Hand-over note, after the customer visit

The customer makes small gearboxes for labelling and packing heads and sells them through dealers. He wants a brushless servo motor that bolts straight to his gearbox and drives its first wheel. We'd make 400 a year.

**Performance**
- 170 W at 3,000 rpm, continuous, at 40 °C. His gearbox case is aluminium and can take heat.
- 2.7 Nm for up to a second, to start a load from rest.
- 325 V DC bus. His drive reads any common position feedback. It must turn the load from power-up without a hunting move, and be warned before the motor overheats.
- 20,000 hours, with up to 17 N of thrust on the shaft.

**Gearbox side (fixed)**
- 25 mm H7 centring bore; four M4 screws on a 38 mm circle, on the diagonals, reaching 7 mm into the motor.
- The wheel is 10 mm wide, 5 to 15 mm ahead of the mounting face. It needs a 21-tooth pinion: module 0.6, 25°, profile shift -0.3, 12.8 mm over the tips. There is 19 mm of free depth.

**Room and mass**
- 65 mm square and 120 mm long behind the face. On one side only, the cable connection may reach 55 mm from the axis, with the cable off.
- 0.8 kg, because the motor rides on a moving head.

**Surroundings**
- IP65 with the cable fitted. Wiped daily with mild cleaner; no paint.
- A dealer must be able to change the motor on site without opening it, and keep the machine's cable.

**Price and our shop**
- Works cost under 400 euros.
- We are a machining and winding shop. Our reamers reach no deeper than 14 diameters, and one fitter builds each motor with hand tools, a small press and an oven.

# The design

### What the wheel does to the shaft

Rated torque is 170 W / 314 rad/s = 0.54 Nm. The wheel pushes along the pinion's base circle, at 6.3 mm x cos 25° = 5.71 mm. The tooth force is therefore 95 N at rated torque and about 470 N at 2.7 Nm. It acts 10 mm ahead of the face, outside both bearings.

### How much iron for 2.7 Nm

I start with a 26 mm rotor in a 27 mm stator bore. With 30.1 mm of iron, the air-gap shear is T / (2πr²L): 17 kPa rated and 84 kPa at peak. The main choices follow from that and from the room.

| Choice | Taken | Rejected, and why |
|---|---|---|
| Rotor | 26 mm, 30 mm long | 15 mm long needs 170 kPa at peak, beyond what iron and magnets give. At equal shear it needs a 37 mm rotor; with the same stator depth and walls the body is 69 mm wide, over the 65 allowed |
| Body | Nickel-plated aluminium, about 0.28 kg | Stainless steel is 2.9 times as dense: 0.8 kg for the housing alone, and slower to machine |
| Pinion | Sleeve pressed on the shaft | Cut on the shaft, its 12.8 mm tips would not pass the 12 mm front bearing |
| Rear bearing | In a carrier inside the body | In the cover, opening the motor would drop the rotor across its 0.5 mm gap |
| Feedback | Resolver | An optical encoder puts electronics beside windings that may reach 130 °C |
| Connection | One 12-pole receptacle | A fixed cable cannot stay on the machine. Two bosses with 39 mm collars need 78 mm of flat; it is 43 mm wide, and only at the rear |

### Winding and heat

Twelve teeth each carry 128 turns of 0.28 mm wire, about 3 ohms. Four coils in series make a 12 ohm phase. At 0.64 Nm/A the rated current is 0.84 A, and copper loss is 3 x 0.84² x 12 = 25 W cold, about 36 W at 130 °C. With iron, bearing and seal losses I reckon on 50 W, most of it leaving through the flange.

Peak takes 5.4 A because the teeth saturate. That is 1,050 W into 72 g of copper, or 38 K in one second from cold, so the second is a real limit. From 130 °C it is 54 K, past class F's 155 °C, and a phase held at its crest heats twice as fast. A thermal limit in the drive or lower-rated thermistors must bar the peak sooner; the threshold is to be worked out before release.

At 3,000 rpm each phase generates 67 V. The bus can give 325/√6 = 133 V, and the peak current's resistance drop is already 65 V. Peak torque is for starting, not for full speed.

Eight poles and twelve teeth cog 24 times a turn, every 15°. The magnets sit in two rows staggered by 7.5° so that the rows oppose each other. One rotor lamination, turned over for the second row, gives the stagger.

### Keeping half a millimetre round the rotor

The front bearing is a 6001, locked by retaining rings in the shield and on the shaft. The rear one is a 608, whose 22 mm outside passes the stator bore and the 24 mm hole in the star board, so the rotor goes in balanced and with both bearings on. A wave washer loads it with 60 N, more than the 17 N thrust. An O-ring in its seat stops the outer ring creeping.

With bearing centres 61 mm apart and the wheel 17 mm ahead of the front one, peak loads are 470 x 78/61 = 601 N in front and 131 N behind. At rated load the front carries 121 N. With 77 N axial its equivalent load is about 245 N; a 5.1 kN rating gives some 50,000 hours. The rear bearing comes out similar.

The housing's shield, stator and carrier seats are turned in one chucking. The carrier centres on a 37.99 mm spigot in a 38 mm bore. Its dowel is 3 mm because the hole ends 36.5 mm below the rear face: 12 diameters of reach, where a 2.5 mm reamer would need 14.6.

Stator and shield are 0.08 mm oversize and shrunk in. Twelve pockets, evenly spaced with the four mounting holes, keep the shield's bearing seat round.

### The pinion end

The pinion is 13 mm long, 1.5 mm more than the wheel at each end, and finishes 16.5 mm ahead of the face. Its 0.025 mm press on an 8 mm seat, which has an M3 centre thread, gives about 130 MPa and holds some 16 Nm at 0.12 friction. The shaft is weakest at the shoulder behind that seat: 470 N x 6.5 mm over 50 mm³ is 61 MPa, or 77 MPa with torsion, before the notch of a corner drawn sharp. The press also puts some 320 MPa of tension at the pinion's tooth roots, before bending. The corner needs a radius, and both pieces a fatigue sum. A 12 x 20 x 4 lip seal sits inside the 25 mm pilot, its open side toward the gearbox. Facing the bearing, it would only guard grease that the bearing's own shields already hold, and the gearbox's oil could lift its lip.

### Twelve wires through one hole

The resolver has four periods a turn, matching four pole pairs, so the drive knows the electrical angle at power-up. At standstill one phase can be without current while the other two heat up, and a single thermistor there would warn late or not at all. Three of 130 °C therefore lie on neighbouring coil heads, one to each phase, in series on the same two wires.

The star board links the 24 coil ends and carries keyed headers for phases and thermistors. A PTFE pigtail runs from three plugs and an earth lug to the receptacle. Phases and earth take the four inner contacts, 3.3 mm from the earthed shell but 1.8 mm from each other and from the nearest signals; signals take the outer eight.

The receptacle's boss sets the rear shape. Its O-ring groove is 31.6 mm across, and a 58 mm flat on a 60 mm body is only 15 mm wide. At 72 mm over the corners the flat is 43 mm wide, and the corners take the cover screws.

### Pieces at 400 a year

| Piece | Material | Process and what it asks |
|---|---|---|
| Housing, cover, boss | Aluminium 6061-T6 | Turned, housing and cover also milled, then nickel-plated; 400 do not carry a casting die |
| Front shield, bearing carrier, balance rings | Aluminium 6061-T6 | Turned and drilled, carrier also milled; critical seats in one chucking |
| Shaft, pinion | Stainless steel 420 | Turned, shaft milled for two keyways, pinion hobbed; hardened and ground, so with grinding stock |
| Stator and rotor laminations | Electrical steel M270-35A | Progressive dies: 34,400 of each a year |
| End insulators | PA6-GF30 V0 | Moulded; drafted posts, flat for the gate |
| Slot liners, label | PET | Cut from film and formed |
| Star board | FR4 | Four layers |
| Resolver spacer | Stainless steel 303 | Turned |
| Resolver clamps | Stainless steel 304 | Laser-cut |

Bearings, seals, retaining rings, magnets, resolver, receptacle, plugs and screws are bought.

### Building and changing it

1. Stack, line, wind and solder the stator. Tap in the dowel, warm the housing to 150 °C and drop the stator in: the bore grows 0.14 mm against 0.08 mm of interference.
2. Fit boss and receptacle, plug in phases and thermistors, screw down the earth lug, then fit the carrier from behind.
3. Send the wrapped rotor out for balancing, then fit bearings, shield, seal and pinion. Feed rotor and shield in from the front on a guide, with the housing at 130 °C.
4. Fit the resolver, set its zero on a test lead, clamp it, plug it in, close the cover and label.

The dealer undoes four M4 screws and one plug. A front bearing change means heating the shield out, so that is a factory job.

### Against the brief

| Target | Verdict |
|---|---|
| 170 W continuous at 40 °C | To be tested; it depends on the gearbox taking most of 50 W |
| 2.7 Nm for a second from rest | To be tested; the teeth saturate, and a hot winding needs the peak limited |
| 325 V bus | Met at rated load: 67 V generated and 14 V lost in the hot winding, of 133 V per phase |
| Start without hunting; heat warning | Start met: four-period resolver. Warning to be tested: at standstill one phase may run hotter than another, so each has its own 130 °C thermistor; whether they answer in time at peak current is open |
| 20,000 hours, 17 N thrust | Bearing fatigue met at rated load, about 50,000 hours; grease and seal life to be tested, shaft and pinion fatigue to be worked out |
| Gearbox fit | Met: 25 mm j6 pilot, M4 threads 8 mm deep, 16.5 mm of 19 mm depth |
| Room | Met: 58 mm square, 107.2 mm long over the screw heads, connector 49.3 mm from the axis |
| 0.8 kg | Missed: about 0.92 kg estimated, the price of 30 mm of iron. Question to the customer: can his moving head carry 0.12 kg more? Shorter iron would cost peak torque |
| IP65 | To be tested; four O-rings and a lip seal whose open side faces the gearbox; the bearing's own shields hold its grease |
| Daily wiping, no paint | Nickel and stainless screws outside; to be tested |
| Change on site | Met: one plug, four screws |
| Reamer reach, one fitter | Reach met: 12 diameters. Fitting missed with the tools we have, and still to be tested: the magnet rotor also needs a guide, and balancing its own machine. We turn the guide in our shop and send the rotors out for balancing, at a price that counts towards the 400 euros |
| Under 400 euros | Not costed. Turned aluminium, one rotor lamination for both rows and standard bearings serve it |

Two weak spots remain. Signal contacts lie 0.8 mm from the shell and share it with the phases; the receptacle's maker must confirm the insulation between them at 325 V. The insulator's gate mark may stand 0.5 mm proud in a 0.6 mm gap; the moulder must keep it lower, or we trim it flush.

### Open points

The model that follows is still about 0.12 kg over the customer's limit.

- Release waits for the customer's answer on mass, the receptacle maker's on insulation, a radius in the shaft's sharp corner, and the sums, tests and cost left open above.
- The guide and the outside balancing must be in place before the first motor is built for those tests.

design.py (build123d, millimetres) builds the pieces and their assembly, and ends with product, the parts list, where each made piece names the folder of its shop programs. Its other words: bodies: what moves as one, the first standing still; joins: how the copies of a body hold; joints: a tree, each at 0 in the pose drawn; flexible: thin and springy; cables: drawn only; order: each copy with the way it comes from, and how far; show: about six seconds of the product at work; in_place: wound, tied or threaded where it sits; yearly: how many are made in a year; spec: the ratings, loads, sizes and flows of such a product; drives: what moves each axis; tolerances: datums, sizes and fits that matter, by piece. Part 1 of 2:

FILE: design.py
"""Eight-pole brushless servo motor: 170 W at 3000 rpm, IP65, with resolver and pinion."""
from math import acos, comb, cos, degrees, pi, radians, sin, tan

from build123d import *


# Pieces on the motor's axis have Z along it, rearward from the mounting face, and Y toward the connector.
# A turned outline is a list of (diameter, z).

BREAK = 0.2
EDGE = 0.3
LEAD = 0.5
RAMP = 1.0  # length of an O-ring's lead-in
PRESS, PILOT_PLAY = 0.04, 0.04
M3, M3_DRILL, M3_CLOSE, M3_CLEAR, M4, M25, M25_CLEAR = 3, 2.5, 3.2, 3.4, 4, 2.5, 2.9
M3_CAP, M25_CAP, M3_BUTTON = (5.5, 3, 2.5), (4.5, 2.5, 2), (5.7, 1.65, 2)  # ISO 4762 and ISO 7380 heads: diameter, height, key
CORD, GLAND_W, GLAND_DEPTH = 1.5, 2.1, 1.15  # O-rings, squeezed by 23%
SHIELD_RING, COVER_RING, BOSS_RING, SHELL_RING, CREEP_RING = 45.5, 51.5, 28, 15.5, 21.5  # their bores

SHEET, SHEETS, TEETH = 0.35, 86, 12
CORE_STEEL = "electrical steel M270-35A"  # of stator and rotor, insulated on both faces by bonding varnish
STACK = SHEET * SHEETS
STACK_Z = 22.5
STACK_END = STACK_Z + STACK
STATOR_D, STATOR_BORE = 48, 27
SHRINK_FIT = 0.08  # of stator and shield in an H7 bore; at 100 C the stator keeps half of it and the shield all
TOOTH_W, SLOT_MOUTH, SLOT_TOP, SLOT_BOTTOM, SLOT_R = 3.6, 2, 14.5, 21.7, 0.5
HALF_PITCH = 180 / TEETH
STACK_NOTCH_D, STACK_NOTCHES = 1.6, 4  # for the stacking fixture
LINER_T, LINER_PLAY = 0.2, 0.02
CAP_D, CAP_BORE, CAP_T, CAP_DRAFT = 45.6, 27.3, 1.2, 0.75  # end insulators
POST_W, OUTER_POST, INNER_POST = 3.4, (20.9, 22.5, 6.5), (13.75, 14.8, 4.5)  # from, to, height
PEG_D, PEG_H, PEG_R, PEG_ANGLES = 1.1, 1.4, 21.7, (30, 180, 270)
GATE_FLAT = OUTER_POST[1]  # on the rim behind a tooth: it keeps the gate's vestige clear of the shield's skirt and the housing's shoulder
COIL_FROM, COIL_TO, COIL_SIDE, COIL_HEAD = 14.9, 20.7, 1.5, 2  # build at the inner end
TURNS, COIL_OHMS, PEAK_AMPS = 128, 3, 5.4  # 0.64 Nm/A, and 2.7 Nm with the teeth saturating
TAIL_D, TAIL_R, TAIL_SPAN, TAIL_PROUD = 0.6, 15.6, 4, 0.8  # wire ends, doubled and tinned
PTC_SIZE, PTC_R, PTC_SPAN, PTC_ANGLES = (3, 2.8, 1.2), 19.2, 2, (150, 180, 210)  # neighbouring teeth, so one on each phase

# Star board and its plugs
BOARD_D, BOARD_BORE, BOARD_T, BOARD_NOTCH, TAIL_HOLE = 45, 24, 1.6, 1.4, 0.75
BOARD_Z = STACK_END + OUTER_POST[2]
BOARD_END = BOARD_Z + BOARD_T
HEADER_R, HEADER_T, HEADER_H, HEADER_WALL, HEADER_FLOOR = 19.3, 4.2, 7, 0.6, 2
PIN_D, PIN_HOLE, PIN_H, PLUG_H, PLUG_PLAY, PLUG_KEY = 0.9, 1, 4, 9.5, 0.03, 1.2
PHASE_WAYS, PTC_WAYS, RESOLVER_WAYS = (3, 5, 14), (2, 2, 6), (6, 2, 14)  # poles, pitch, width
PHASE_ANGLE, PTC_PLUG_ANGLE, CRIMP_D = 90, 126, 1.5
LUG_D, LUG_T, LUG_REACH, LUG_BARREL, LUG_H, LUG_TURN = 5.6, 0.6, 4.6, 2.6, 4, 135
STAR_WASHER_D, STAR_WASHER_T, STAR_WASHER_TEETH = 6, 0.4, 9  # DIN 6798 A 3.2

# Rotor: two rows of eight crowned magnets
POLES, STAGGER = 8, 7.5
ROW = STACK / 2
YOKE_D, YOKE_BORE, RIB_W, RIB_H = 20.6, 12.06, 0.6, 0.5
YOKE_HOLE_D, YOKE_HOLE_R = 2.2, 8
MAGNET_D, MAGNET_L, MAGNET_EDGE, MAGNET_PLAY, BOND = 25.6, 15, 0.8, 0.05, 0.03
WRAP_D = 26
RING_D, RING_T, RING_HOLE_D, RING_HOLE_R = 25, 2.5, 2.5, 9.5  # balance rings
KEY_W, KEY_DEPTH, KEY_PLAY, KEY_TIP_PLAY = 3, 0.9, 0.04, 0.1

# Bearings 6001 and 608 (bore, outside, width, inner ring's outside)
FRONT_BEARING, REAR_BEARING = (12, 28, 8, 17.1), (8, 22, 7, 12.5)
FRONT_BEARING_Z, REAR_BEARING_Z = 3, 64.5
FRONT_BEARING_END, REAR_BEARING_END = FRONT_BEARING_Z + FRONT_BEARING[2], REAR_BEARING_Z + REAR_BEARING[2]
K5, BALLS = 0.006, 8
SHAFT_CLIP, BORE_CLIP, CLIP_PLAY = (11.5, 1), (29.4, 1.2), 0.1  # DIN 471 12 x 1 and DIN 472 28 x 1.2: groove, thickness
SHAFT_CLIP_FORM, BORE_CLIP_FORM = (1.8, 3.2, 1.7), (-2.9, -4.6, 2)  # back, lug, eye
WAVE_D, WAVE_BORE, WAVE_T, WAVE_FREE, WAVE_ROOM = 21.7, 17, 0.3, 2.8, 1.6
WAVE_SQUEEZE = 0.3  # drawn only this far into its seats, not at its free height

FLATS, FRONT_D, REAR_D = 58, 60, 72
CONE_FROM, CONE_TO, LENGTH = 52, 68, 103
AXIS_HEIGHT = FLATS / 2
SHOULDER_D, SHOULDER_L, RELIEF_D, UNDERCUT = 46.2, 2, 54, 1  # behind the stack
WEB_Z, WEB_END, WEB_BORE = 64.5, 71.5, 38
ROOM_D, PAD_Y, PAD_R, MOUTH_D, MOUTH_L = 53.6, 23, 6.5, 54, 5  # wiring room, with a pad for the boss
WINDOW_R, WINDOW_W, WINDOW_ANGLES = 17.5, 10.8, (74, 128)
SCREW_R, CARRIER_ANGLES, EARTH_ANGLE = 22.5, (20, 160, 225, 315), 51
DOWEL_D, DOWEL_L, DOWEL_IN, DOWEL_ANGLE = 3, 8, 4.5, 202  # ISO 2338
DOWEL_HOLES = DOWEL_IN + LEAD, DOWEL_L - DOWEL_IN + LEAD  # blind in web and carrier, so that it cannot walk out
LABEL_L, LABEL_W, LABEL_T, LABEL_Z, LABEL_ANGLE = 50, 25, 0.15, 2, 113.5

# Front shield: 25 j6 pilot, four M4 on a 38 circle, seat for a 12 x 20 x 4 lip seal
PILOT_D, PILOT_H, PILOT_FILLET = 25, 3, 0.4
MOUNT_CIRCLE, MOUNT_DEPTH, MOUNT_DRILL, MOUNT_DRILL_DEPTH, MOUNT_SINK = 38, 8, 3.3, 10.5, 4.4
SEAL_D, SEAL_W, SEAL_STOP_D = 20, 4, 19
SEAL_Z = EDGE - PILOT_H
SEAL_FIT = 0.15  # of its rubber case, DIN 3760
SHIELD_L, SHIELD_GLAND_Z, SKIRT_D, RING_RELIEF_D, RING_RELIEF_L = 14, 3, 47.8, 24, 0.7
POCKET_R, POCKET_D, POCKET_PITCH, POCKET_Z = 18.8, 5.5, 22.5, 3  # evenly spaced with the mounting holes, so that the bearing seat stays round when shrunk in
POCKET_ANGLES = [quarter + side * POCKET_PITCH for quarter in range(0, 360, 90) for side in (-1, 0, 1)]

# Pinion: shifted and topped involute teeth
MODULE, PINION_TEETH, SHIFT, PRESSURE_ANGLE = 0.6, 21, -0.3, 25
PINION_D, PINION_BORE, PINION_Z, PINION_L = 12.8, 8, -16.5, 13
PINION_FIT = 0.025  # bore and seat ground to IT6

# Bearing carrier and size 15 resolver
CARRIER_D, HUB_D, HUB_Z, SPIGOT_L, CARRIER_FLANGE, CARRIER_BORE, SLIP = 51, 27, 64, 3, 3, 17, 0.02
SPIGOT_PLAY = 0.01  # H7/g6 in the web: it sets the rear bearing in line with the front one
SECTOR_R, SECTOR_ANGLES, SECTOR_FILLET, SCALLOP_W = 14.5, (38, 142), 3.5, 6.4
RESOLVER_D, RESOLVER_BORE, RESOLVER_T, RESOLVER_Z, RESOLVER_SEAT_D = 37, 19, 4, 78, 34.5
RESOLVER_END = RESOLVER_Z + RESOLVER_T
RESOLVER_TEETH, RESOLVER_TOOTH_W, RESOLVER_YOKE_BORE, RESOLVER_SHOE = 14, 1.6, 31, (0.8, 3)
BOBBIN_D, BOBBIN_BORE, BOBBIN_H, BOBBIN_T = 33.5, 29, 2.5, 0.6
SENSE_COIL, SENSE_COIL_R = (3, 4, 7.6), 12.7
BLOCK_R, BLOCK_ANGLE, BLOCK_H = 20, 225, 2.5
LOBES, LOBE_D, LOBE_VALLEY_D = 4, 18, 16
SPACER_D, SPACER_BORE = 11.5, 8.05
SPACER_L = RESOLVER_Z - REAR_BEARING_END
CLAMP_R, CLAMP_ANGLES, CLAMP_SIZE, CLAMP_T, CLAMP_CORNER = 21.3, (0, 180, 270), (8.4, 8), 2, 1.5  # they let the zero be set 8 degrees either way
HEEL_D, HEEL_H = 46, 0.4  # each clamp bridges from this rim to the core, and so grips a thin core as well as a thick one

# Shaft: DIN 332-D M3 centre hole at the drive end
SHAFT_Z, SHAFT_END, TAIL_CENTRE_L = -14.5, 92, 2.2
PINION_SEAT_D, TRACK_D, COLLAR_D, CORE_SEAT_D, NECK_D, TAIL_SEAT_D = PINION_BORE + PINION_FIT, 11.98, 15, 12.02, 10, 7.98
COLLAR_END, CORE_SEAT_END, TAIL_SEAT_END = STACK_Z - RING_T, 57.5, RESOLVER_END - 0.6
NUT_THREAD, NUT_RELIEF_D, NUT_RELIEF_L = 6, 4.6, 1.5
CENTRE_SINK, CENTRE_CLEAR, CENTRE_CLEAR_L, CENTRE_THREAD_L, CENTRE_DRILL_L = 5.3, 3.2, 2.6, 9, 12
WASHER, NUT, NUT_COLLAR = (6.4, 12, 1.6), (10, 5.2), (9.4, 1.8)  # ISO 7089 M6 and ISO 7040 M6

# Rear cover
COVER_T, COVER_WALL, COVER_SPIGOT_L, COVER_HOLLOW_D, COVER_PLAY, COVER_GLAND_Z = 2.5, 1.8, 4.5, 49, 0.06, -3.2
COVER_SCREW_R, COVER_THREAD, COVER_DRILL_DEPTH = 31.5, 7, 9

# Connector boss and push-pull receptacle, M20 x 1; Z rises from the top flat
BOSS_Z = 83
BOSS_COLLAR_D, BOSS_COLLAR_H, BOSS_D, BOSS_H = 39, 4.5, 32, 12
PORT_THREAD, FINE_PITCH, BOSS_SPIGOT_L, BOSS_NECK_D, THREAD_RELIEF, BOSS_BORE = 22, 1, 6, 20.6, 1.5, 18
BOSS_THREAD_Z = 5.5
SHELL_D, SHELL_FLATS, SHELL_BORE, SHELL_TOP, SHELL_NOSE, SHELL_ANGLE = 20, 18.4, 15.2, 20.3, 1.2, 43
SHELL_FOOT, SHELL_GLAND_Z, INSERT_D, INSERT_Z, INSERT_TOP = -1, 0, 12.5, 4, 9
CONTACT_D, CONTACT_PITCH, CONTACT_Z, CONTACT_TOP = 1, 2.8, 2, 14
LOCK_FLATS, LOCK_CORNERS, LOCK_H, LOCK_ANGLE = 25, 27.7, 3.5, 36

LINED_TOOTH_W = TOOTH_W + 2 * (LINER_T + LINER_PLAY)
LINER_L = STACK + 2 * CAP_T
CONTACTS = [(i * CONTACT_PITCH / 2, j * CONTACT_PITCH / 2) for j in (-3, -1, 1, 3) for i in (-3, -1, 1, 3) if abs(i * j) < 9]


def polar(radius, angle, across=0):
    a = radians(angle)
    return radius * cos(a) - across * sin(a), radius * sin(a) + across * cos(a)


def pin_offsets(ways):
    poles, pitch, _ = ways
    return [(k - (poles - 1) / 2) * pitch for k in range(poles)]


def half_section(outline):
    with BuildSketch(Plane.XZ) as section:
        with BuildLine():
            Polyline(*[(d / 2, z) for d, z in outline], close=True)
        make_face()
    return section.sketch


def band(inner, outer, z, width):
    """The half section of a plain ring or groove."""
    return half_section([(inner, z), (outer, z), (outer, z + width), (inner, z + width)])


def slot_corners(inset=0):
    """The corners of a stator slot that lies along X, from one side of its mouth round to the other."""
    top, bottom = SLOT_TOP + inset, SLOT_BOTTOM - inset
    flank = [(v, v * tan(radians(HALF_PITCH)) - (TOOTH_W / 2 + inset) / cos(radians(HALF_PITCH))) for v in (top, bottom)]
    side = [(top, SLOT_MOUTH / 2), *flank]
    return [(v, -w) for v, w in side] + side[::-1]


def slotted_ring(outside, bore):
    corners, inner = slot_corners(), STATOR_BORE / 2 - 1
    with BuildSketch() as slot:
        with BuildLine():
            FilletPolyline(*corners, radius=SLOT_R)
            Polyline(corners[-1], (inner, SLOT_MOUTH / 2), (inner, -SLOT_MOUTH / 2), corners[0])
        make_face()
    with BuildSketch() as ring:
        Circle(outside / 2)
        Circle(bore / 2, mode=Mode.SUBTRACT)
        with PolarLocations(0, TEETH, HALF_PITCH):
            add(slot.sketch, mode=Mode.SUBTRACT)
    return ring.sketch


# ---------------------------------------------------------------- frame

RELIEFS = [(SHIELD_L, STACK_Z - RAMP), (STACK_END + SHOULDER_L, WEB_Z)]  # round both coil heads
STATOR_LEAD_IN = [(STATOR_D + 2 * LEAD, STACK_Z - RAMP), (STATOR_D - 2 * BREAK, STACK_Z - RAMP + LEAD + BREAK)]
HOUSING_OUTSIDE = [(FRONT_D - 2 * EDGE, 0), (FRONT_D, EDGE), (FRONT_D, CONE_FROM), (REAR_D, CONE_TO), (REAR_D, LENGTH - EDGE), (REAR_D - 2 * EDGE, LENGTH)]
HOUSING_FRONT_BORE = [(STATOR_D + 2 * EDGE, 0), (STATOR_D, RAMP), (STATOR_D, STACK_END), (SHOULDER_D, STACK_END), (SHOULDER_D, WEB_Z), (WEB_BORE, WEB_Z)]
HOUSING_REAR_BORE = [(MOUTH_D + 2 * EDGE, LENGTH), (MOUTH_D, LENGTH - RAMP), (MOUTH_D, LENGTH - MOUTH_L), (2 * PAD_Y - 1, LENGTH - MOUTH_L),
                     (2 * PAD_Y - 1, WEB_END), (WEB_BORE + 2 * LEAD, WEB_END), (WEB_BORE, WEB_END - LEAD)]


def wiring_room():
    with BuildSketch() as room:
        Circle(ROOM_D / 2)
        with Locations((0, PAD_Y)):
            Rectangle(ROOM_D, ROOM_D, align=(Align.CENTER, Align.MIN), mode=Mode.SUBTRACT)
        fillet(room.vertices().group_by(Axis.Y)[-1], PAD_R)
    return room.sketch


def arc_slot(radius, width, start, end):
    with BuildSketch() as slot:
        with BuildLine(mode=Mode.PRIVATE):
            middle = CenterArc((0, 0), radius, start, end - start)
        SlotArc(middle, width)
    return slot.sketch


def make_housing():
    with BuildPart() as housing:
        revolve(half_section(HOUSING_OUTSIDE + HOUSING_REAR_BORE + HOUSING_FRONT_BORE[::-1]), Axis.Z)
        with BuildSketch():
            Rectangle(FLATS, FLATS)
        extrude(amount=LENGTH, mode=Mode.INTERSECT)
        revolve(band(WEB_BORE, STATOR_D + 2 * EDGE, STACK_END - UNDERCUT, UNDERCUT), Axis.Z, mode=Mode.SUBTRACT)
        for start, end in RELIEFS:
            revolve(band(WEB_BORE, RELIEF_D, start, end - start), Axis.Z, mode=Mode.SUBTRACT)
        revolve(half_section([*STATOR_LEAD_IN, (WEB_BORE, STACK_Z - RAMP)]), Axis.Z, mode=Mode.SUBTRACT)
        extrude(Plane.XY.offset(WEB_END) * wiring_room(), LENGTH - WEB_END, mode=Mode.SUBTRACT)
        extrude(Plane.XY.offset(WEB_Z) * arc_slot(WINDOW_R, WINDOW_W, *WINDOW_ANGLES), WEB_END - WEB_Z, dir=(0, 0, 1), mode=Mode.SUBTRACT)
        with BuildSketch(Plane.XY.offset(WEB_Z)):
            with Locations(*[polar(SCREW_R, a) for a in (*CARRIER_ANGLES, EARTH_ANGLE)]):
                Circle(M3 / 2)
        extrude(amount=WEB_END - WEB_Z, mode=Mode.SUBTRACT)
        with Locations((*polar(SCREW_R, DOWEL_ANGLE), WEB_END)):
            Hole(DOWEL_D / 2, DOWEL_HOLES[0])
        with Locations((0, 0, LENGTH)), PolarLocations(COVER_SCREW_R, 4, 45):
            CounterBoreHole(M3_DRILL / 2, M3 / 2, COVER_THREAD, COVER_DRILL_DEPTH)
        top_flat = Plane((0, FLATS / 2, BOSS_Z), z_dir=(0, 1, 0))
        with BuildSketch(top_flat):
            Circle(PORT_THREAD / 2)
        extrude(amount=PAD_Y - FLATS / 2 - 1, mode=Mode.SUBTRACT)
        with BuildSketch(top_flat):
            Circle((BOSS_RING + CORD + GLAND_W) / 2)
            Circle((BOSS_RING + CORD - GLAND_W) / 2, mode=Mode.SUBTRACT)
        extrude(amount=-GLAND_DEPTH, mode=Mode.SUBTRACT)
    return housing.part


SHIELD_D = STATOR_D + SHRINK_FIT
FRONT_SEAT_D = FRONT_BEARING[1] + SLIP  # G7; the shrink fit closes it on the bearing
SHIELD_FRONT = [(PILOT_D - 2 * LEAD, -PILOT_H), (PILOT_D, LEAD - PILOT_H), (PILOT_D, 0), (SHIELD_D - 2 * EDGE, 0), (SHIELD_D, EDGE)]
# The skirt stops on the stack and traps it; it is faced to suit each lot of stacks, so that the mounting face comes flush
SHIELD_SKIRT = [(SKIRT_D - 2 * BREAK, STACK_Z), (SKIRT_D, STACK_Z - LEAD), (SKIRT_D, SHIELD_L), (SHIELD_D, SHIELD_L - RAMP)]
SHIELD_BORE = [(SHOULDER_D, STACK_Z), (SHOULDER_D, SHIELD_L), (FRONT_SEAT_D + 2 * EDGE, SHIELD_L), (FRONT_SEAT_D, SHIELD_L - LEAD),
               (FRONT_SEAT_D, FRONT_BEARING_Z), (RING_RELIEF_D, FRONT_BEARING_Z), (RING_RELIEF_D, FRONT_BEARING_Z - RING_RELIEF_L), (SEAL_STOP_D, FRONT_BEARING_Z - RING_RELIEF_L)]
SEAL_SEAT = [(SEAL_D + 2 * EDGE, -PILOT_H), (SEAL_D, LEAD - PILOT_H), (SEAL_D, SEAL_Z + SEAL_W), (SEAL_STOP_D, SEAL_Z + SEAL_W)]


def make_front_shield():
    with BuildPart() as shield:
        revolve(half_section(SHIELD_FRONT + SHIELD_SKIRT[::-1] + SHIELD_BORE + SEAL_SEAT[::-1]), Axis.Z)
        fillet(shield.edges().filter_by(GeomType.CIRCLE).filter_by_position(Axis.Z, -0.01, 0.01).sort_by(SortBy.RADIUS)[0], PILOT_FILLET)
        revolve(band(STATOR_D - 2 * GLAND_DEPTH, FRONT_D, SHIELD_GLAND_Z, GLAND_W), Axis.Z, mode=Mode.SUBTRACT)
        revolve(band(SEAL_D, BORE_CLIP[0], FRONT_BEARING_END, BORE_CLIP[1] + CLIP_PLAY), Axis.Z, mode=Mode.SUBTRACT)
        with Locations(Plane.YX), PolarLocations(MOUNT_CIRCLE / 2, 4, 45):
            CounterSinkHole(M4 / 2, MOUNT_SINK / 2, MOUNT_DEPTH, 90)
            Hole(MOUNT_DRILL / 2, MOUNT_DRILL_DEPTH)
        with Locations(*[(*polar(POCKET_R, a), SHIELD_L) for a in POCKET_ANGLES]):
            Hole(POCKET_D / 2, SHIELD_L - POCKET_Z)
    return shield.part


SPIGOT_Z, SPRING_SEAT = WEB_END - SPIGOT_L, REAR_BEARING_END + WAVE_ROOM
CREEP_GLAND_Z = REAR_BEARING_Z + RAMP  # an O-ring keeps the sliding outer ring from creeping round
CARRIER_FLOOR, HEEL_Z = WEB_END + CARRIER_FLANGE, RESOLVER_END - HEEL_H
SPIGOT_D, RECESS_D, DOWEL_CLEAR = WEB_BORE - SPIGOT_PLAY, RESOLVER_D + PILOT_PLAY, DOWEL_D + 0.1
CARRIER_OUTSIDE = [(HUB_D - 2 * EDGE, HUB_Z), (HUB_D, HUB_Z + EDGE), (HUB_D, SPIGOT_Z), (SPIGOT_D - 2 * LEAD, SPIGOT_Z), (SPIGOT_D, SPIGOT_Z + LEAD),
                   (SPIGOT_D, WEB_END), (CARRIER_D - 2 * EDGE, WEB_END), (CARRIER_D, WEB_END + EDGE), (CARRIER_D, RESOLVER_END)]
CARRIER_SEAT = [(REAR_BEARING[1] + 2 * LEAD, HUB_Z), (REAR_BEARING[1] + SLIP / 2, HUB_Z + LEAD), (REAR_BEARING[1] + SLIP / 2, SPRING_SEAT), (CARRIER_BORE, SPRING_SEAT)]
CARRIER_RECESS = [(HEEL_D + 2 * HEEL_H, RESOLVER_END), (HEEL_D, HEEL_Z), (RECESS_D + 2 * EDGE, HEEL_Z), (RECESS_D, HEEL_Z - EDGE), (RECESS_D, RESOLVER_Z),
                  (RESOLVER_SEAT_D, RESOLVER_Z), (RESOLVER_SEAT_D, CARRIER_FLOOR), (CARRIER_BORE, CARRIER_FLOOR)]


def lead_sector():
    """The gap in the carrier through which the plugs and the earth lug are reached."""
    with BuildSketch() as sector:
        Polygon((0, 0), *[polar(CARRIER_D, a) for a in SECTOR_ANGLES], align=None)
        Circle(SECTOR_R, mode=Mode.SUBTRACT)
        fillet(sector.vertices().group_by(Axis.Y)[0], SECTOR_FILLET)
    return sector.sketch


def make_bearing_carrier():
    with BuildPart() as carrier:
        revolve(half_section(CARRIER_OUTSIDE + CARRIER_RECESS + CARRIER_SEAT[::-1]), Axis.Z)
        revolve(band(CARRIER_BORE, REAR_BEARING[1] + 2 * GLAND_DEPTH, CREEP_GLAND_Z, GLAND_W), Axis.Z, mode=Mode.SUBTRACT)
        extrude(Plane.XY.offset(HUB_Z) * lead_sector(), RESOLVER_END - HUB_Z, mode=Mode.SUBTRACT)
        with BuildSketch(Plane.XY.offset(CARRIER_FLOOR)):
            for angle in CARRIER_ANGLES:
                SlotCenterPoint(polar(CARRIER_D / 2, angle), polar(SCREW_R, angle), SCALLOP_W)
        extrude(amount=RESOLVER_END - CARRIER_FLOOR, mode=Mode.SUBTRACT)
        with Locations((0, 0, RESOLVER_END)):
            with Locations(*[polar(SCREW_R, a) for a in CARRIER_ANGLES]):
                Hole(M3_CLEAR / 2)
            with Locations(*[polar(CLAMP_R, a) for a in CLAMP_ANGLES]):
                Hole(M25 / 2)
        with Locations(Plane((*polar(SCREW_R, DOWEL_ANGLE), WEB_END), z_dir=(0, 0, -1))):
            Hole(DOWEL_CLEAR / 2, DOWEL_HOLES[1])
    return carrier.part


COVER_SPIGOT_D = MOUTH_D - COVER_PLAY
COVER_SPIGOT = [(COVER_SPIGOT_D - 2 * EDGE, -COVER_SPIGOT_L), (COVER_SPIGOT_D, LEAD - COVER_SPIGOT_L), (COVER_SPIGOT_D, 0)]
COVER_HOLLOW = [(COVER_HOLLOW_D + 2 * EDGE, -COVER_SPIGOT_L), (COVER_HOLLOW_D, EDGE - COVER_SPIGOT_L), (COVER_HOLLOW_D, COVER_T - COVER_WALL), (0, COVER_T - COVER_WALL)]


def rear_outline():
    with BuildSketch() as outline:
        Circle(REAR_D / 2)
        Rectangle(FLATS, FLATS, mode=Mode.INTERSECT)
    return outline.sketch


def make_rear_cover():
    with BuildPart() as cover:
        extrude(rear_outline(), COVER_T)
        chamfer(cover.edges().group_by(Axis.Z)[-1], LEAD)
        revolve(half_section([(0, -COVER_SPIGOT_L), *COVER_SPIGOT, (0, 0)]), Axis.Z)
        revolve(half_section([(0, -COVER_SPIGOT_L), *COVER_HOLLOW]), Axis.Z, mode=Mode.SUBTRACT)
        revolve(band(MOUTH_D - 2 * GLAND_DEPTH, MOUTH_D, COVER_GLAND_Z, GLAND_W), Axis.Z, mode=Mode.SUBTRACT)
        with PolarLocations(COVER_SCREW_R, 4, 45):
            Hole(M3_CLEAR / 2)
    return cover.part


BOSS_TOP = [(BOSS_D - 2 * LEAD, BOSS_H), (BOSS_D, BOSS_H - LEAD), (BOSS_D, BOSS_COLLAR_H), (BOSS_COLLAR_D - 2 * LEAD, BOSS_COLLAR_H), (BOSS_COLLAR_D, BOSS_COLLAR_H - LEAD)]
BOSS_FOOT = [(BOSS_NECK_D, -BOSS_SPIGOT_L), (PORT_THREAD, (PORT_THREAD - BOSS_NECK_D) / 2 - BOSS_SPIGOT_L), (PORT_THREAD, 0), (BOSS_COLLAR_D - 2 * EDGE, 0), (BOSS_COLLAR_D, EDGE)]
BOSS_SEAL_Z, SHELL_CORE = BOSS_THREAD_Z - THREAD_RELIEF, SHELL_D - FINE_PITCH


def make_connector_boss():
    bore = [(SHELL_D, BOSS_H), (SHELL_D, BOSS_SEAL_Z), (SHELL_CORE, BOSS_SEAL_Z), (BOSS_BORE, BOSS_SEAL_Z - RAMP),
            (BOSS_BORE, LEAD - BOSS_SPIGOT_L), (BOSS_BORE + 2 * LEAD, -BOSS_SPIGOT_L)]
    with BuildPart() as boss:
        revolve(half_section(BOSS_FOOT + BOSS_TOP[::-1] + bore), Axis.Z)
        revolve(band(BOSS_NECK_D, BOSS_D, -THREAD_RELIEF, THREAD_RELIEF), Axis.Z, mode=Mode.SUBTRACT)
        revolve(band(BOSS_BORE, SHELL_D + EDGE, BOSS_SEAL_Z, THREAD_RELIEF), Axis.Z, mode=Mode.SUBTRACT)
    return boss.part


def make_label():
    with BuildPart() as label:
        revolve(band(FRONT_D, FRONT_D + 2 * LABEL_T, 0, LABEL_L), Axis.Z, degrees(2 * LABEL_W / (FRONT_D + LABEL_T)))
    return label.part


# ---------------------------------------------------------------- stator

def make_stator_lamination():
    with BuildPart() as lamination:
        extrude(slotted_ring(STATOR_D + SHRINK_FIT, STATOR_BORE), SHEET)
        with PolarLocations(STATOR_D / 2, STACK_NOTCHES):
            Hole(STACK_NOTCH_D / 2)
    return lamination.part


def make_slot_liner():
    outer, inner = slot_corners(LINER_PLAY), slot_corners(LINER_PLAY + LINER_T)
    with BuildPart() as liner:
        with BuildSketch():
            with BuildLine():
                FilletPolyline(*outer, radius=SLOT_R)
                FilletPolyline(*inner, radius=SLOT_R - LINER_T)
                Line(outer[0], inner[0])
                Line(outer[-1], inner[-1])
            make_face()
        extrude(amount=LINER_L)
    return liner.part


def make_end_insulator():
    with BuildPart() as insulator:
        extrude(slotted_ring(CAP_D, CAP_BORE), CAP_T)
        split(bisect_by=Plane.YZ.offset(GATE_FLAT), keep=Keep.BOTTOM)
        for inner, outer, height in (INNER_POST, OUTER_POST):
            with BuildSketch(Plane.XY.offset(CAP_T)):
                with PolarLocations((inner + outer) / 2, TEETH):
                    Rectangle(outer - inner, POST_W)
            extrude(amount=height - CAP_T, taper=CAP_DRAFT)
        with BuildSketch(Plane.XY.offset(OUTER_POST[2])):
            with Locations(*[polar(PEG_R, a) for a in PEG_ANGLES]):
                Circle(PEG_D / 2)
        extrude(amount=PEG_H, taper=CAP_DRAFT)
    return insulator.part


def make_coil():
    """A tooth coil along X, about the middle of the stack, with its two tinned ends."""
    with BuildPart() as coil:
        with BuildSketch(Plane.YZ.offset(COIL_FROM)):
            RectangleRounded(LINED_TOOTH_W + 2 * COIL_SIDE, LINER_L + 2 * COIL_HEAD, COIL_HEAD)
        extrude(amount=COIL_TO - COIL_FROM, taper=-HALF_PITCH)
        with BuildSketch(Plane.YZ):
            Rectangle(LINED_TOOTH_W, LINER_L)
        extrude(amount=STATOR_D / 2, mode=Mode.SUBTRACT)
        with BuildSketch(Plane.XY.offset(LINER_L / 2 + LEAD)):
            with Locations((TAIL_R, -TAIL_SPAN / 2), (TAIL_R, TAIL_SPAN / 2)):
                Circle(TAIL_D / 2)
        extrude(amount=OUTER_POST[2] - CAP_T - LEAD + BOARD_T + TAIL_PROUD)
    return coil.part


def make_thermistor():
    """It lies on the slope of a coil's head; Z is measured from the end of the stack."""
    seat = CAP_T + COIL_HEAD + (PTC_R - COIL_FROM) * tan(radians(HALF_PITCH))
    with BuildPart() as thermistor:
        with BuildSketch(Plane((PTC_R, 0, seat)).rotated((0, -HALF_PITCH, 0))):
            RectangleRounded(*PTC_SIZE[:2], LEAD)
        extrude(amount=PTC_SIZE[2])
        with BuildSketch(Plane.XY.offset(seat + LEAD)):
            with Locations((PTC_R, -PTC_SPAN / 2), (PTC_R, PTC_SPAN / 2)):
                Circle(TAIL_D / 2)
        extrude(amount=OUTER_POST[2] - seat - LEAD + BOARD_T + TAIL_PROUD)
    return thermistor.part


COIL_ANGLES = [k * 360 / TEETH for k in range(TEETH)]
COIL_PADS = [[polar(TAIL_R, a, side * TAIL_SPAN / 2) for side in (-1, 1)] for a in COIL_ANGLES]
PTC_PADS = [polar(PTC_R, a, side * PTC_SPAN / 2) for a in PTC_ANGLES for side in (-1, 1)]
PHASE_PINS = [polar(HEADER_R, PHASE_ANGLE, t) for t in pin_offsets(PHASE_WAYS)]
PTC_PINS = [polar(HEADER_R, PTC_PLUG_ANGLE, t) for t in pin_offsets(PTC_WAYS)]
RESOLVER_PINS = [polar(BLOCK_R, BLOCK_ANGLE, t) for t in pin_offsets(RESOLVER_WAYS)]


def board_outline():
    with BuildSketch() as outline:
        Circle(BOARD_D / 2)
        Circle(BOARD_BORE / 2, mode=Mode.SUBTRACT)
        for angle in PEG_ANGLES:
            SlotCenterPoint(polar(BOARD_D / 2, angle), polar(PEG_R, angle), BOARD_NOTCH, mode=Mode.SUBTRACT)
    return outline.sketch


def make_star_board():
    with BuildPart() as board:
        extrude(board_outline(), BOARD_T)
        with Locations(*sum(COIL_PADS, PTC_PADS)):
            Hole(TAIL_HOLE / 2)
        with Locations(*PHASE_PINS, *PTC_PINS):
            Hole(PIN_HOLE / 2)
    return board.part


# ---------------------------------------------------------------- rotor

PINION_END = PINION_Z + PINION_L
SHAFT_GROOVE_Z, CORE_GROOVE_Z = FRONT_BEARING_Z - SHAFT_CLIP[1] - CLIP_PLAY, STACK_END + RING_T
KEYWAYS = [(CORE_SEAT_D, STACK_Z, CORE_SEAT_END), (TAIL_SEAT_D, RESOLVER_Z, TAIL_SEAT_END)]  # seat, from, to


def shaft_front(stock=0):
    """The drive end up to the collar, with stock on the diameters that are ground."""
    seat, track, journal = PINION_SEAT_D + stock, TRACK_D + stock, FRONT_BEARING[0] + K5 + stock
    return [(seat - 2 * EDGE - stock, SHAFT_Z), (seat, SHAFT_Z + EDGE + stock / 2), (seat, PINION_END), (track - 2 * LEAD - stock, PINION_END), (track, PINION_END + LEAD + stock / 2),
            (track, SHAFT_GROOVE_Z), (journal, FRONT_BEARING_Z), (journal, FRONT_BEARING_END), (COLLAR_D - 2 * EDGE, FRONT_BEARING_END), (COLLAR_D, FRONT_BEARING_END + EDGE)]


def shaft_rear(stock=0):
    """The tail, from its end to the collar."""
    tail, journal, core = TAIL_SEAT_D + stock, REAR_BEARING[0] + K5 + stock, CORE_SEAT_D + stock
    return [(NUT_RELIEF_D, SHAFT_END), (NUT_THREAD, SHAFT_END - (NUT_THREAD - NUT_RELIEF_D) / 2), (NUT_THREAD, TAIL_SEAT_END), (tail - 2 * EDGE - stock, TAIL_SEAT_END),
            (tail, TAIL_SEAT_END - EDGE - stock / 2), (tail, REAR_BEARING_END + RAMP), (journal, REAR_BEARING_END), (journal, REAR_BEARING_Z), (NECK_D, REAR_BEARING_Z), (NECK_D, CORE_SEAT_END),
            (core - 2 * LEAD - stock, CORE_SEAT_END), (core, CORE_SEAT_END - LEAD - stock / 2), (core, COLLAR_END), (COLLAR_D - 2 * EDGE, COLLAR_END), (COLLAR_D, COLLAR_END - EDGE)]


def make_shaft():
    tail_centre = [(2 * TAIL_CENTRE_L * tan(radians(30)), SHAFT_END), (0, SHAFT_END - TAIL_CENTRE_L)]
    with BuildPart() as shaft:
        revolve(half_section([(0, SHAFT_Z), *shaft_front(), *shaft_rear()[::-1], *tail_centre]), Axis.Z)
        for z in (SHAFT_GROOVE_Z, CORE_GROOVE_Z):
            revolve(band(SHAFT_CLIP[0], COLLAR_D, z, SHAFT_CLIP[1] + CLIP_PLAY), Axis.Z, mode=Mode.SUBTRACT)
        revolve(band(NUT_RELIEF_D, COLLAR_D, TAIL_SEAT_END, NUT_RELIEF_L), Axis.Z, mode=Mode.SUBTRACT)
        with Locations(Plane.YX.offset(-SHAFT_Z)):
            CounterSinkHole(CENTRE_CLEAR / 2, CENTRE_SINK / 2, CENTRE_CLEAR_L, 60)
            CounterBoreHole(M3_DRILL / 2, M3 / 2, CENTRE_THREAD_L, CENTRE_DRILL_L)
        for seat, start, end in KEYWAYS:
            with BuildSketch(Plane.ZX.offset(seat / 2 - KEY_DEPTH)):
                SlotCenterPoint(((start + end) / 2, 0), (start, 0), KEY_W)
            extrude(amount=2 * KEY_DEPTH, mode=Mode.SUBTRACT)
    return shaft.part


def pinion_blank(outside=PINION_D):
    edge = BREAK + (outside - PINION_D) / 2
    return [(outside - 2 * edge, 0), (outside, edge), (outside, PINION_L - edge), (outside - 2 * edge, PINION_L)]


def pinion_bore(stock=0):
    return [(PINION_BORE + BREAK, 0), (PINION_BORE - 2 * stock, BREAK / 2 + stock), (PINION_BORE - 2 * stock, PINION_L - EDGE - stock), (PINION_BORE + 2 * EDGE, PINION_L)]


def tooth_gap():
    alpha = radians(PRESSURE_ANGLE)
    pitch = MODULE * PINION_TEETH / 2
    base, root, tip = pitch * cos(alpha), pitch - (1.25 - SHIFT) * MODULE, pitch + (1 + SHIFT) * MODULE
    at_base = (pi / 2 - 2 * SHIFT * tan(alpha)) / PINION_TEETH - (tan(alpha) - alpha)
    radii = [base + (tip - base) * k / 4 for k in range(5)]
    hob_tip = MODULE * (pi / 4 - 1.25 * tan(alpha))
    flank = [(root, hob_tip)] + [polar(r, degrees(at_base + tan(acos(base / r)) - acos(base / r))) for r in radii]
    other = [(x, -y) for x, y in flank]
    with BuildSketch() as gap:
        with BuildLine():
            Spline(*flank)
            Spline(*other)
            Line(flank[0], other[0])
            Line(flank[-1], other[-1])
        make_face()
    return gap.sketch


def make_pinion():
    gap = tooth_gap()
    with BuildPart() as pinion:
        revolve(half_section(pinion_blank() + pinion_bore()[::-1]), Axis.Z)
        with BuildSketch():
            with PolarLocations(0, PINION_TEETH, 180 / PINION_TEETH):
                add(gap)
        extrude(amount=PINION_L, mode=Mode.SUBTRACT)
    return pinion.part


POLE_ANGLE = 90 + STAGGER / 2  # the key lies half the stagger off a pole, so the second stack is the first turned over
YOKE_KEY_Y = CORE_SEAT_D / 2 - KEY_DEPTH + KEY_TIP_PLAY


def make_rotor_lamination():
    with BuildPart() as lamination:
        with BuildSketch():
            Circle(YOKE_D / 2)
            with PolarLocations(YOKE_D / 2, POLES, POLE_ANGLE + 180 / POLES):
                Rectangle(2 * RIB_H, RIB_W)
            Circle(YOKE_BORE / 2, mode=Mode.SUBTRACT)
            with Locations((0, YOKE_KEY_Y)):
                Rectangle(KEY_W - KEY_PLAY, KEY_DEPTH, align=(Align.CENTER, Align.MIN))
            with PolarLocations(YOKE_HOLE_R, POLES, POLE_ANGLE):
                Circle(YOKE_HOLE_D / 2, mode=Mode.SUBTRACT)
        extrude(amount=SHEET)
    return lamination.part


def make_magnet(length=MAGNET_L):
    seat, side = YOKE_D / 2 + BOND, RIB_W / 2 + MAGNET_PLAY
    foot, edge = [[polar(r, way * 180 / POLES, -way * side) for way in (-1, 1)] for r in (seat, seat + MAGNET_EDGE)]
    with BuildPart() as magnet:
        with BuildSketch():
            with BuildLine():
                ThreePointArc(foot[0], (seat, 0), foot[1])
                ThreePointArc(edge[0], (MAGNET_D / 2, 0), edge[1])
                Line(foot[0], edge[0])
                Line(foot[1], edge[1])
            make_face()
        extrude(amount=length / 2, both=True)
    return magnet.part


MAGNET_PLACES = [((row + 0.5) * ROW, POLE_ANGLE - row * STAGGER + k * 360 / POLES) for row in (0, 1) for k in range(POLES)]


def make_rotor_wrap():
    """Yarn over the crowns; its resin fills the valleys between them."""
    magnet = make_magnet(ROW)
    with BuildPart() as wrap:
        revolve(band(YOKE_D + 2 * (MAGNET_EDGE + EDGE), WRAP_D, 0, STACK), Axis.Z)
        with Locations(*[Pos(0, 0, z) * Rot(0, 0, angle) for z, angle in MAGNET_PLACES]):
            add(magnet, mode=Mode.SUBTRACT)
    return wrap.part


def make_sleeve(bore, outside, length, edge=0):
    with BuildPart() as sleeve:
        revolve(band(bore, outside, 0, length), Axis.Z)
        if edge:
            chamfer(sleeve.edges().filter_by(GeomType.CIRCLE), edge)
    return sleeve.part


def make_balance_ring():
    with BuildPart() as ring:
        add(make_sleeve(YOKE_BORE, RING_D, RING_T, EDGE))
        with PolarLocations(RING_HOLE_R, POLES):
            Hole(RING_HOLE_D / 2)
    return ring.part


def make_resolver_spacer():
    return make_sleeve(SPACER_BORE, SPACER_D, SPACER_L, EDGE)


def make_resolver_clamp():
    with BuildPart() as clamp:
        with BuildSketch():
            RectangleRounded(*CLAMP_SIZE, CLAMP_CORNER)
            Circle(M25_CLEAR / 2, mode=Mode.SUBTRACT)
        extrude(amount=CLAMP_T)
    return clamp.part


# ---------------------------------------------------------------- bought parts

def resolver_teeth(outside):
    with BuildSketch() as star:
        Circle(outside / 2)
        Circle(RESOLVER_YOKE_BORE / 2, mode=Mode.SUBTRACT)
        with PolarLocations(RESOLVER_BORE / 2, RESOLVER_TEETH):
            Rectangle((RESOLVER_YOKE_BORE - RESOLVER_BORE) / 2 + LEAD, RESOLVER_TOOTH_W, align=(Align.MIN, Align.CENTER))
            Rectangle(*RESOLVER_SHOE, align=(Align.MIN, Align.CENTER))
    return star.sketch


def make_resolver_core():
    with BuildPart() as core:
        extrude(resolver_teeth(RESOLVER_D), RESOLVER_T / 2, both=True)
        chamfer(core.edges().filter_by(GeomType.CIRCLE).group_by(SortBy.RADIUS)[-1], 0.15)
        with PolarLocations(RESOLVER_D / 2, RESOLVER_TEETH // 2, 180):
            Hole(STACK_NOTCH_D / 2)
    return core.part


def make_resolver_bobbin():
    """Both insulators, with the terminal block and its six-pole socket."""
    with BuildPart() as bobbin:
        extrude(resolver_teeth(BOBBIN_D), RESOLVER_T / 2 + BOBBIN_T, both=True)
        with BuildSketch():
            Circle(BOBBIN_D / 2)
            Circle(BOBBIN_BORE / 2, mode=Mode.SUBTRACT)
            with PolarLocations(RESOLVER_BORE / 2, RESOLVER_TEETH):
                Rectangle(*RESOLVER_SHOE, align=(Align.MIN, Align.CENTER))
        extrude(amount=RESOLVER_T / 2 + BOBBIN_H, both=True)
        extrude(resolver_teeth(RESOLVER_D), RESOLVER_T / 2, both=True, mode=Mode.SUBTRACT)
        with Locations((RESOLVER_YOKE_BORE / 2 - 1, 0, RESOLVER_T / 2 + EDGE)):
            Box(BLOCK_R - HEADER_T / 4 - RESOLVER_YOKE_BORE / 2 + 1, RESOLVER_WAYS[2], BLOCK_H - LEAD, align=(Align.MIN, Align.CENTER, Align.MIN))
        with Locations((BLOCK_R, 0, RESOLVER_T / 2 + EDGE)):
            add(make_header(RESOLVER_WAYS))
    return bobbin.part


def make_resolver_coil():
    with BuildPart() as coil:
        with BuildSketch(Plane.YZ.offset(SENSE_COIL_R)):
            RectangleRounded(*SENSE_COIL[1:], 2 * BOBBIN_T)
            Rectangle(RESOLVER_TOOTH_W, RESOLVER_T + 2 * BOBBIN_T, mode=Mode.SUBTRACT)
        extrude(amount=SENSE_COIL[0] / 2, both=True)
    return coil.part


def make_resolver_rotor():
    mean, swing = (LOBE_D + LOBE_VALLEY_D) / 4, (LOBE_D - LOBE_VALLEY_D) / 4
    with BuildPart() as rotor:
        with BuildSketch():
            with BuildLine():
                Spline(*[polar(mean + swing * cos(radians(LOBES * a)), a) for a in range(0, 360, 15)], periodic=True)
            make_face()
            Circle(REAR_BEARING[0] / 2, mode=Mode.SUBTRACT)
            with Locations((0, TAIL_SEAT_D / 2 - KEY_DEPTH + KEY_TIP_PLAY)):
                Rectangle(KEY_W - KEY_PLAY, KEY_DEPTH, align=(Align.CENTER, Align.MIN))
        extrude(amount=RESOLVER_T)
    return rotor.part


def make_header(ways):
    """A shrouded pin header along Y, with a key slot in its -X wall."""
    with BuildPart() as header:
        Box(HEADER_T, ways[2], HEADER_H, align=(Align.CENTER, Align.CENTER, Align.MIN))
        with BuildSketch(Plane.XY.offset(HEADER_FLOOR)):
            Rectangle(HEADER_T - 2 * HEADER_WALL, ways[2] - 2 * HEADER_WALL)
            Rectangle(HEADER_T, PLUG_KEY, align=(Align.MAX, Align.CENTER))
        extrude(amount=HEADER_H, mode=Mode.SUBTRACT)
        with Locations(*[(0, t) for t in pin_offsets(ways)]):
            Hole(PIN_D / 2)
    return header.part


def make_plug(ways):
    with BuildPart() as plug:
        with BuildSketch():
            Rectangle(HEADER_T - 2 * (HEADER_WALL + PLUG_PLAY), ways[2] - 2 * (HEADER_WALL + PLUG_PLAY))
            Rectangle(HEADER_T / 2, PLUG_KEY - 2 * PLUG_PLAY, align=(Align.MAX, Align.CENTER))
        extrude(amount=PLUG_H)
        with Locations((0, 0, PLUG_H)):
            Box(HEADER_T, ways[2], RAMP, align=(Align.CENTER, Align.CENTER, Align.MAX))
        with Locations(*[(0, t) for t in pin_offsets(ways)]):
            Hole(CRIMP_D / 2)
    return plug.part


def make_crimp_contact():
    with BuildPart() as contact:
        revolve(half_section([(PIN_D - SLIP, 0), (CRIMP_D + SLIP, 0), (CRIMP_D + SLIP, PLUG_H), (0, PLUG_H), (0, PIN_H + LEAD), (PIN_D - SLIP, PIN_H + LEAD)]), Axis.Z)
    return contact.part


def make_earth_lug():
    with BuildPart() as lug:
        with BuildSketch():
            Circle(LUG_D / 2)
            Rectangle(LUG_REACH, LUG_BARREL - LEAD, align=(Align.MIN, Align.CENTER))
            Circle(M3_CLOSE / 2, mode=Mode.SUBTRACT)
        extrude(amount=LUG_T)
        with Locations((LUG_REACH, 0)):
            Cylinder(LUG_BARREL / 2, LUG_H, align=(Align.CENTER, Align.CENTER, Align.MIN))
    return lug.part


def make_toothed_washer():
    with BuildPart() as washer:
        with BuildSketch():
            Circle(STAR_WASHER_D / 2)
            Circle(M3_CLOSE / 2, mode=Mode.SUBTRACT)
            with PolarLocations(STAR_WASHER_D / 2, STAR_WASHER_TEETH):
                Rectangle(1.4, EDGE, mode=Mode.SUBTRACT)
        extrude(amount=STAR_WASHER_T)
    return washer.part


def make_receptacle_shell():
    foot = BOSS_BORE - COVER_PLAY
    outline = [(foot - 2 * EDGE, SHELL_FOOT), (foot, SHELL_FOOT + EDGE), (foot, BOSS_THREAD_Z + LEAD), (SHELL_D, BOSS_THREAD_Z + LEAD), (SHELL_D, SHELL_TOP - SHELL_NOSE),
               (SHELL_D - 2 * SHELL_NOSE, SHELL_TOP), (SHELL_BORE + 2 * EDGE, SHELL_TOP), (SHELL_BORE, SHELL_TOP - EDGE), (SHELL_BORE, INSERT_TOP),
               (INSERT_D - 2 * LEAD, INSERT_TOP), (INSERT_D - 2 * LEAD, INSERT_TOP - RAMP), (INSERT_D - PRESS, INSERT_TOP - RAMP), (INSERT_D - PRESS, SHELL_FOOT)]
    with BuildPart() as shell:
        revolve(half_section(outline), Axis.Z)
        revolve(band(BOSS_BORE - 2 * GLAND_DEPTH, SHELL_D, SHELL_GLAND_Z, GLAND_W), Axis.Z, mode=Mode.SUBTRACT)
        for turn in range(3):  # the turns of thread above the nut, as rings
            z = SHELL_TOP - SHELL_NOSE - (turn + 0.7) * FINE_PITCH
            revolve(half_section([(SHELL_D - FINE_PITCH, z), (SHELL_D + LEAD, z - 0.45), (SHELL_D + LEAD, z + 0.45)]), Axis.Z, mode=Mode.SUBTRACT)
        Box(BOSS_D, SHELL_FLATS, 3 * SHELL_TOP, mode=Mode.INTERSECT)
        with Locations((0, -SHELL_BORE / 2, INSERT_TOP)):  # the plug's key
            Box(2 * RAMP, 2 * RAMP, CONTACT_TOP - INSERT_TOP + 2, align=(Align.CENTER, Align.CENTER, Align.MIN))
    return shell.part

def make_receptacle_insert():
    with BuildPart() as insert:
        with BuildSketch():
            Circle(INSERT_D / 2)
            with Locations(*CONTACTS):
                Circle((CONTACT_D - SLIP) / 2, mode=Mode.SUBTRACT)
        extrude(amount=INSERT_TOP - RAMP - INSERT_Z)
    return insert.part


def make_pin(d, length):
    with BuildPart() as pin:
        Cylinder(d / 2, length, align=(Align.CENTER, Align.CENTER, Align.MIN))
        chamfer(pin.edges().filter_by(GeomType.CIRCLE), BREAK)
    return pin.part


def make_nut(thread, flats, height, corners=None):
    corners = corners or flats / cos(radians(30)) + 0.1
    with BuildPart() as nut:
        with BuildSketch():
            RegularPolygon(flats / 2, 6, major_radius=False)
        extrude(amount=height)
        revolve(half_section([(thread, 0), (flats - BREAK, 0), (corners, EDGE), (corners, height - EDGE), (flats - BREAK, height), (thread, height)]), Axis.Z, mode=Mode.INTERSECT)
    return nut.part


def make_shaft_nut():
    with BuildPart() as nut:
        add(make_nut(NUT_THREAD, *NUT))
        revolve(band(NUT_THREAD, NUT_COLLAR[0], NUT[1], NUT_COLLAR[1]), Axis.Z)
        fillet(nut.edges().group_by(Axis.Z)[-1].sort_by(SortBy.RADIUS)[-1], LEAD + BREAK)
    return nut.part


def make_screw(d, length, head_d, head_h, key, button=False):
    with BuildPart() as screw:
        with BuildSketch(Plane.XZ):
            with BuildLine():
                rim, crown = ((head_d / 2, 0.25), (0.65 * key, head_h)) if button else ((head_d / 2, 0.9 * head_h), (head_d / 2 - 0.1 * head_h, head_h))
                Polyline(crown, (0, head_h), (0, -length), (0.38 * d, -length), (d / 2, 0.12 * d - length), (d / 2, 0), (head_d / 2, 0), rim)
                RadiusArc(crown, rim, 0.55 * head_d if button else 0.1 * head_h)
            make_face()
        revolve(axis=Axis.Z)
        with BuildSketch(Plane.XY.offset(head_h)):
            RegularPolygon(key / 2, 6, major_radius=False)
        extrude(amount=-0.55 * head_h, mode=Mode.SUBTRACT)
    return screw.part


def ball_row(bearing):
    """Pitch radius and ball radius."""
    bore, outside, _, _ = bearing
    return (outside + bore) / 4, 0.145 * (outside - bore)


def make_inner_ring(bearing):
    bore, _, width, shoulder = bearing
    pitch, ball = ball_row(bearing)
    with BuildPart() as ring:
        add(make_sleeve(bore, shoulder, width, EDGE))
        with Locations((0, 0, width / 2)):
            Torus(pitch, ball + SLIP, mode=Mode.SUBTRACT)
    return ring.part


def make_outer_ring(bearing):
    """With its balls and two recessed shields."""
    bore, outside, width, shoulder = bearing
    pitch, ball = ball_row(bearing)
    land = outside + bore - shoulder
    with BuildPart() as ring:
        add(make_sleeve(land, outside, width))
        chamfer(ring.edges().filter_by(GeomType.CIRCLE).group_by(SortBy.RADIUS)[-1], EDGE)
        for z in (EDGE, width - EDGE - LEAD):
            revolve(band(shoulder + 2 * EDGE, land, z, LEAD), Axis.Z)
        with Locations((0, 0, width / 2)), PolarLocations(pitch + SLIP, BALLS, 90):
            Sphere(ball + SLIP, rotation=(0, 0, 90))
    return ring.part


def make_circlip(clip, back, lug, eye):
    """back and lug: radial widths, negative for a ring that sits in a bore."""
    groove, thickness = clip
    with BuildPart() as ring:
        with BuildSketch():
            circles = sorted([(groove / 2, 0), (groove / 2 + 0.75 * back, -0.25 * back)], reverse=True)
            for (radius, y), mode in zip(circles, (Mode.ADD, Mode.SUBTRACT)):
                with Locations((0, y)):
                    Circle(radius, mode=mode)
            eye_r = groove / 2 + 0.52 * lug
            with Locations(*[polar(eye_r, 90 + side * degrees((abs(lug) / 2 + eye / 2) / eye_r)) for side in (-1, 1)]):
                Circle(abs(lug) / 2)
                Circle(eye / 2, mode=Mode.SUBTRACT)
            Rectangle(1.2 * eye, groove, align=(Align.CENTER, Align.MIN), mode=Mode.SUBTRACT)
        extrude(amount=thickness)
    return ring.part


def make_wave_spring():
    swing = (WAVE_ROOM + WAVE_SQUEEZE - WAVE_T) / 2
    rims = [Edge.make_spline([Vector(*polar(d / 2, a), swing * (1 + cos(radians(3 * a)))) for a in range(0, 360, 10)], periodic=True) for d in (WAVE_BORE, WAVE_D)]
    with BuildPart() as spring:
        add(Solid.extrude(Face.make_surface_from_curves(*rims), (0, 0, WAVE_T)))
    return spring.part


def make_lip_seal():
    with BuildPart() as seal:
        revolve(half_section([(TRACK_D + 0.4, 0), (SEAL_D + SEAL_FIT, 0), (SEAL_D + SEAL_FIT, SEAL_W - LEAD), (SEAL_D - 0.4, SEAL_W), (SEAL_D - 2, SEAL_W), (SEAL_D - 2, 1.2), (TRACK_D + 2.6, 1.2),
                              (TRACK_D + 2.6, SEAL_W - LEAD), (TRACK_D + 1, SEAL_W - LEAD), (TRACK_D - 0.2, SEAL_W - 1.2), (TRACK_D + 1, 1)]), Axis.Z)
    return seal.part


def make_o_ring(bore):
    with BuildPart() as ring:
        Torus((bore + CORD) / 2, CORD / 2)
    return ring.part


# ---------------------------------------------------------------- assembly

MOTOR = Plane((0, 0, AXIS_HEIGHT), x_dir=(-1, 0, 0), z_dir=(0, 1, 0)).location
TOP_FLAT = Location((0, BOSS_Z, FLATS))
TURNED_OVER = Rot(0, 180, 0)
RESOLVER_MIDDLE = RESOLVER_Z + RESOLVER_T / 2
RESOLVER_PLUG_Z = RESOLVER_END + EDGE + HEADER_FLOOR


def on_axis(z, angle=0, radius=0):
    return MOTOR * Rot(0, 0, angle) * Pos(radius, 0, z)


if __name__ == "__main__":
    stator_lamination, rotor_lamination = make_stator_lamination(), make_rotor_lamination()
    liner, insulator, coil, magnet = make_slot_liner(), make_end_insulator(), make_coil(), make_magnet()
    balance_ring, clamp, resolver_coil, thermistor = make_balance_ring(), make_resolver_clamp(), make_resolver_coil(), make_thermistor()
    contact, crimp_contact = make_pin(CONTACT_D, CONTACT_TOP - CONTACT_Z), make_crimp_contact()
    header_pin, resolver_pin = make_pin(PIN_D, TAIL_PROUD + BOARD_T + HEADER_FLOOR + PIN_H), make_pin(PIN_D, HEADER_FLOOR + PIN_H)
    carrier_screw, clamp_screw = make_screw(M3, 8, *M3_CAP), make_screw(M25, 8, *M25_CAP)
    cover_screw, shaft_circlip = make_screw(M3, 8, *M3_BUTTON, button=True), make_circlip(SHAFT_CLIP, *SHAFT_CLIP_FORM)
    assembly = Compound(children=[
        on_axis(0) * make_housing(),  # Housing-1
        on_axis(LABEL_Z, LABEL_ANGLE) * make_label(),  # Rating label-1
        on_axis(0) * make_front_shield(),  # Front shield-1
        on_axis(SHIELD_GLAND_Z + GLAND_W / 2) * make_o_ring(SHIELD_RING),  # Shield O-ring-1
        on_axis(SEAL_Z + SEAL_W) * TURNED_OVER * make_lip_seal(),  # Lip seal-1
        on_axis(FRONT_BEARING_Z) * make_outer_ring(FRONT_BEARING),  # Front bearing outer ring-1
        on_axis(FRONT_BEARING_Z) * make_inner_ring(FRONT_BEARING),  # Front bearing inner ring-1
        on_axis(FRONT_BEARING_END) * make_circlip(BORE_CLIP, *BORE_CLIP_FORM),  # Bore circlip-1
        on_axis(FRONT_BEARING_Z - SHAFT_CLIP[1]) * shaft_circlip,  # Shaft circlip-1
        *[on_axis(STACK_Z + k * SHEET) * stator_lamination for k in range(SHEETS)],  # Stator lamination
        *[on_axis(STACK_Z - CAP_T, a + HALF_PITCH) * liner for a in COIL_ANGLES],  # Slot liner
        on_axis(STACK_Z) * TURNED_OVER * insulator,  # End insulator-1
        on_axis(STACK_END) * insulator,  # End insulator-2
        *[on_axis(STACK_Z + STACK / 2, a) * coil for a in COIL_ANGLES],  # Stator coil
        *[on_axis(STACK_END, a) * thermistor for a in PTC_ANGLES],  # Thermistor
        on_axis(BOARD_Z) * make_star_board(),  # Star board-1
        on_axis(BOARD_END, PHASE_ANGLE, HEADER_R) * make_header(PHASE_WAYS),  # Phase header-1
        on_axis(BOARD_END + HEADER_FLOOR, PHASE_ANGLE, HEADER_R) * make_plug(PHASE_WAYS),  # Phase plug-1
        on_axis(BOARD_END, PTC_PLUG_ANGLE, HEADER_R) * make_header(PTC_WAYS),  # PTC header-1
        on_axis(BOARD_END + HEADER_FLOOR, PTC_PLUG_ANGLE, HEADER_R) * make_plug(PTC_WAYS),  # PTC plug-1
        *[MOTOR * Pos(*pin, BOARD_Z - TAIL_PROUD) * header_pin for pin in PHASE_PINS],  # Phase terminal
        *[MOTOR * Pos(*pin, BOARD_Z - TAIL_PROUD) * header_pin for pin in PTC_PINS],  # PTC terminal
        *[MOTOR * Pos(*pin, BOARD_END + HEADER_FLOOR) * crimp_contact for pin in PHASE_PINS + PTC_PINS],  # Crimp contact
        on_axis(0) * make_shaft(),  # Shaft-1
        on_axis(PINION_Z, 90) * make_pinion(),  # Pinion-1
        *[on_axis(z) * balance_ring for z in (COLLAR_END, STACK_END)],  # Balance ring
        *[on_axis(STACK_Z + k * SHEET) * rotor_lamination for k in range(SHEETS // 2)],  # Rotor lamination
        *[on_axis(STACK_Z + ROW + (k + 1) * SHEET) * TURNED_OVER * rotor_lamination for k in range(SHEETS // 2)],  # Rotor lamination
        *[on_axis(STACK_Z + z, angle) * magnet for z, angle in MAGNET_PLACES],  # Rotor magnet
        on_axis(STACK_Z) * make_rotor_wrap(),  # Rotor wrap-1
        on_axis(CORE_GROOVE_Z) * shaft_circlip,  # Shaft circlip-2
        on_axis(REAR_BEARING_Z) * make_outer_ring(REAR_BEARING),  # Rear bearing outer ring-1
        on_axis(REAR_BEARING_Z) * make_inner_ring(REAR_BEARING),  # Rear bearing inner ring-1
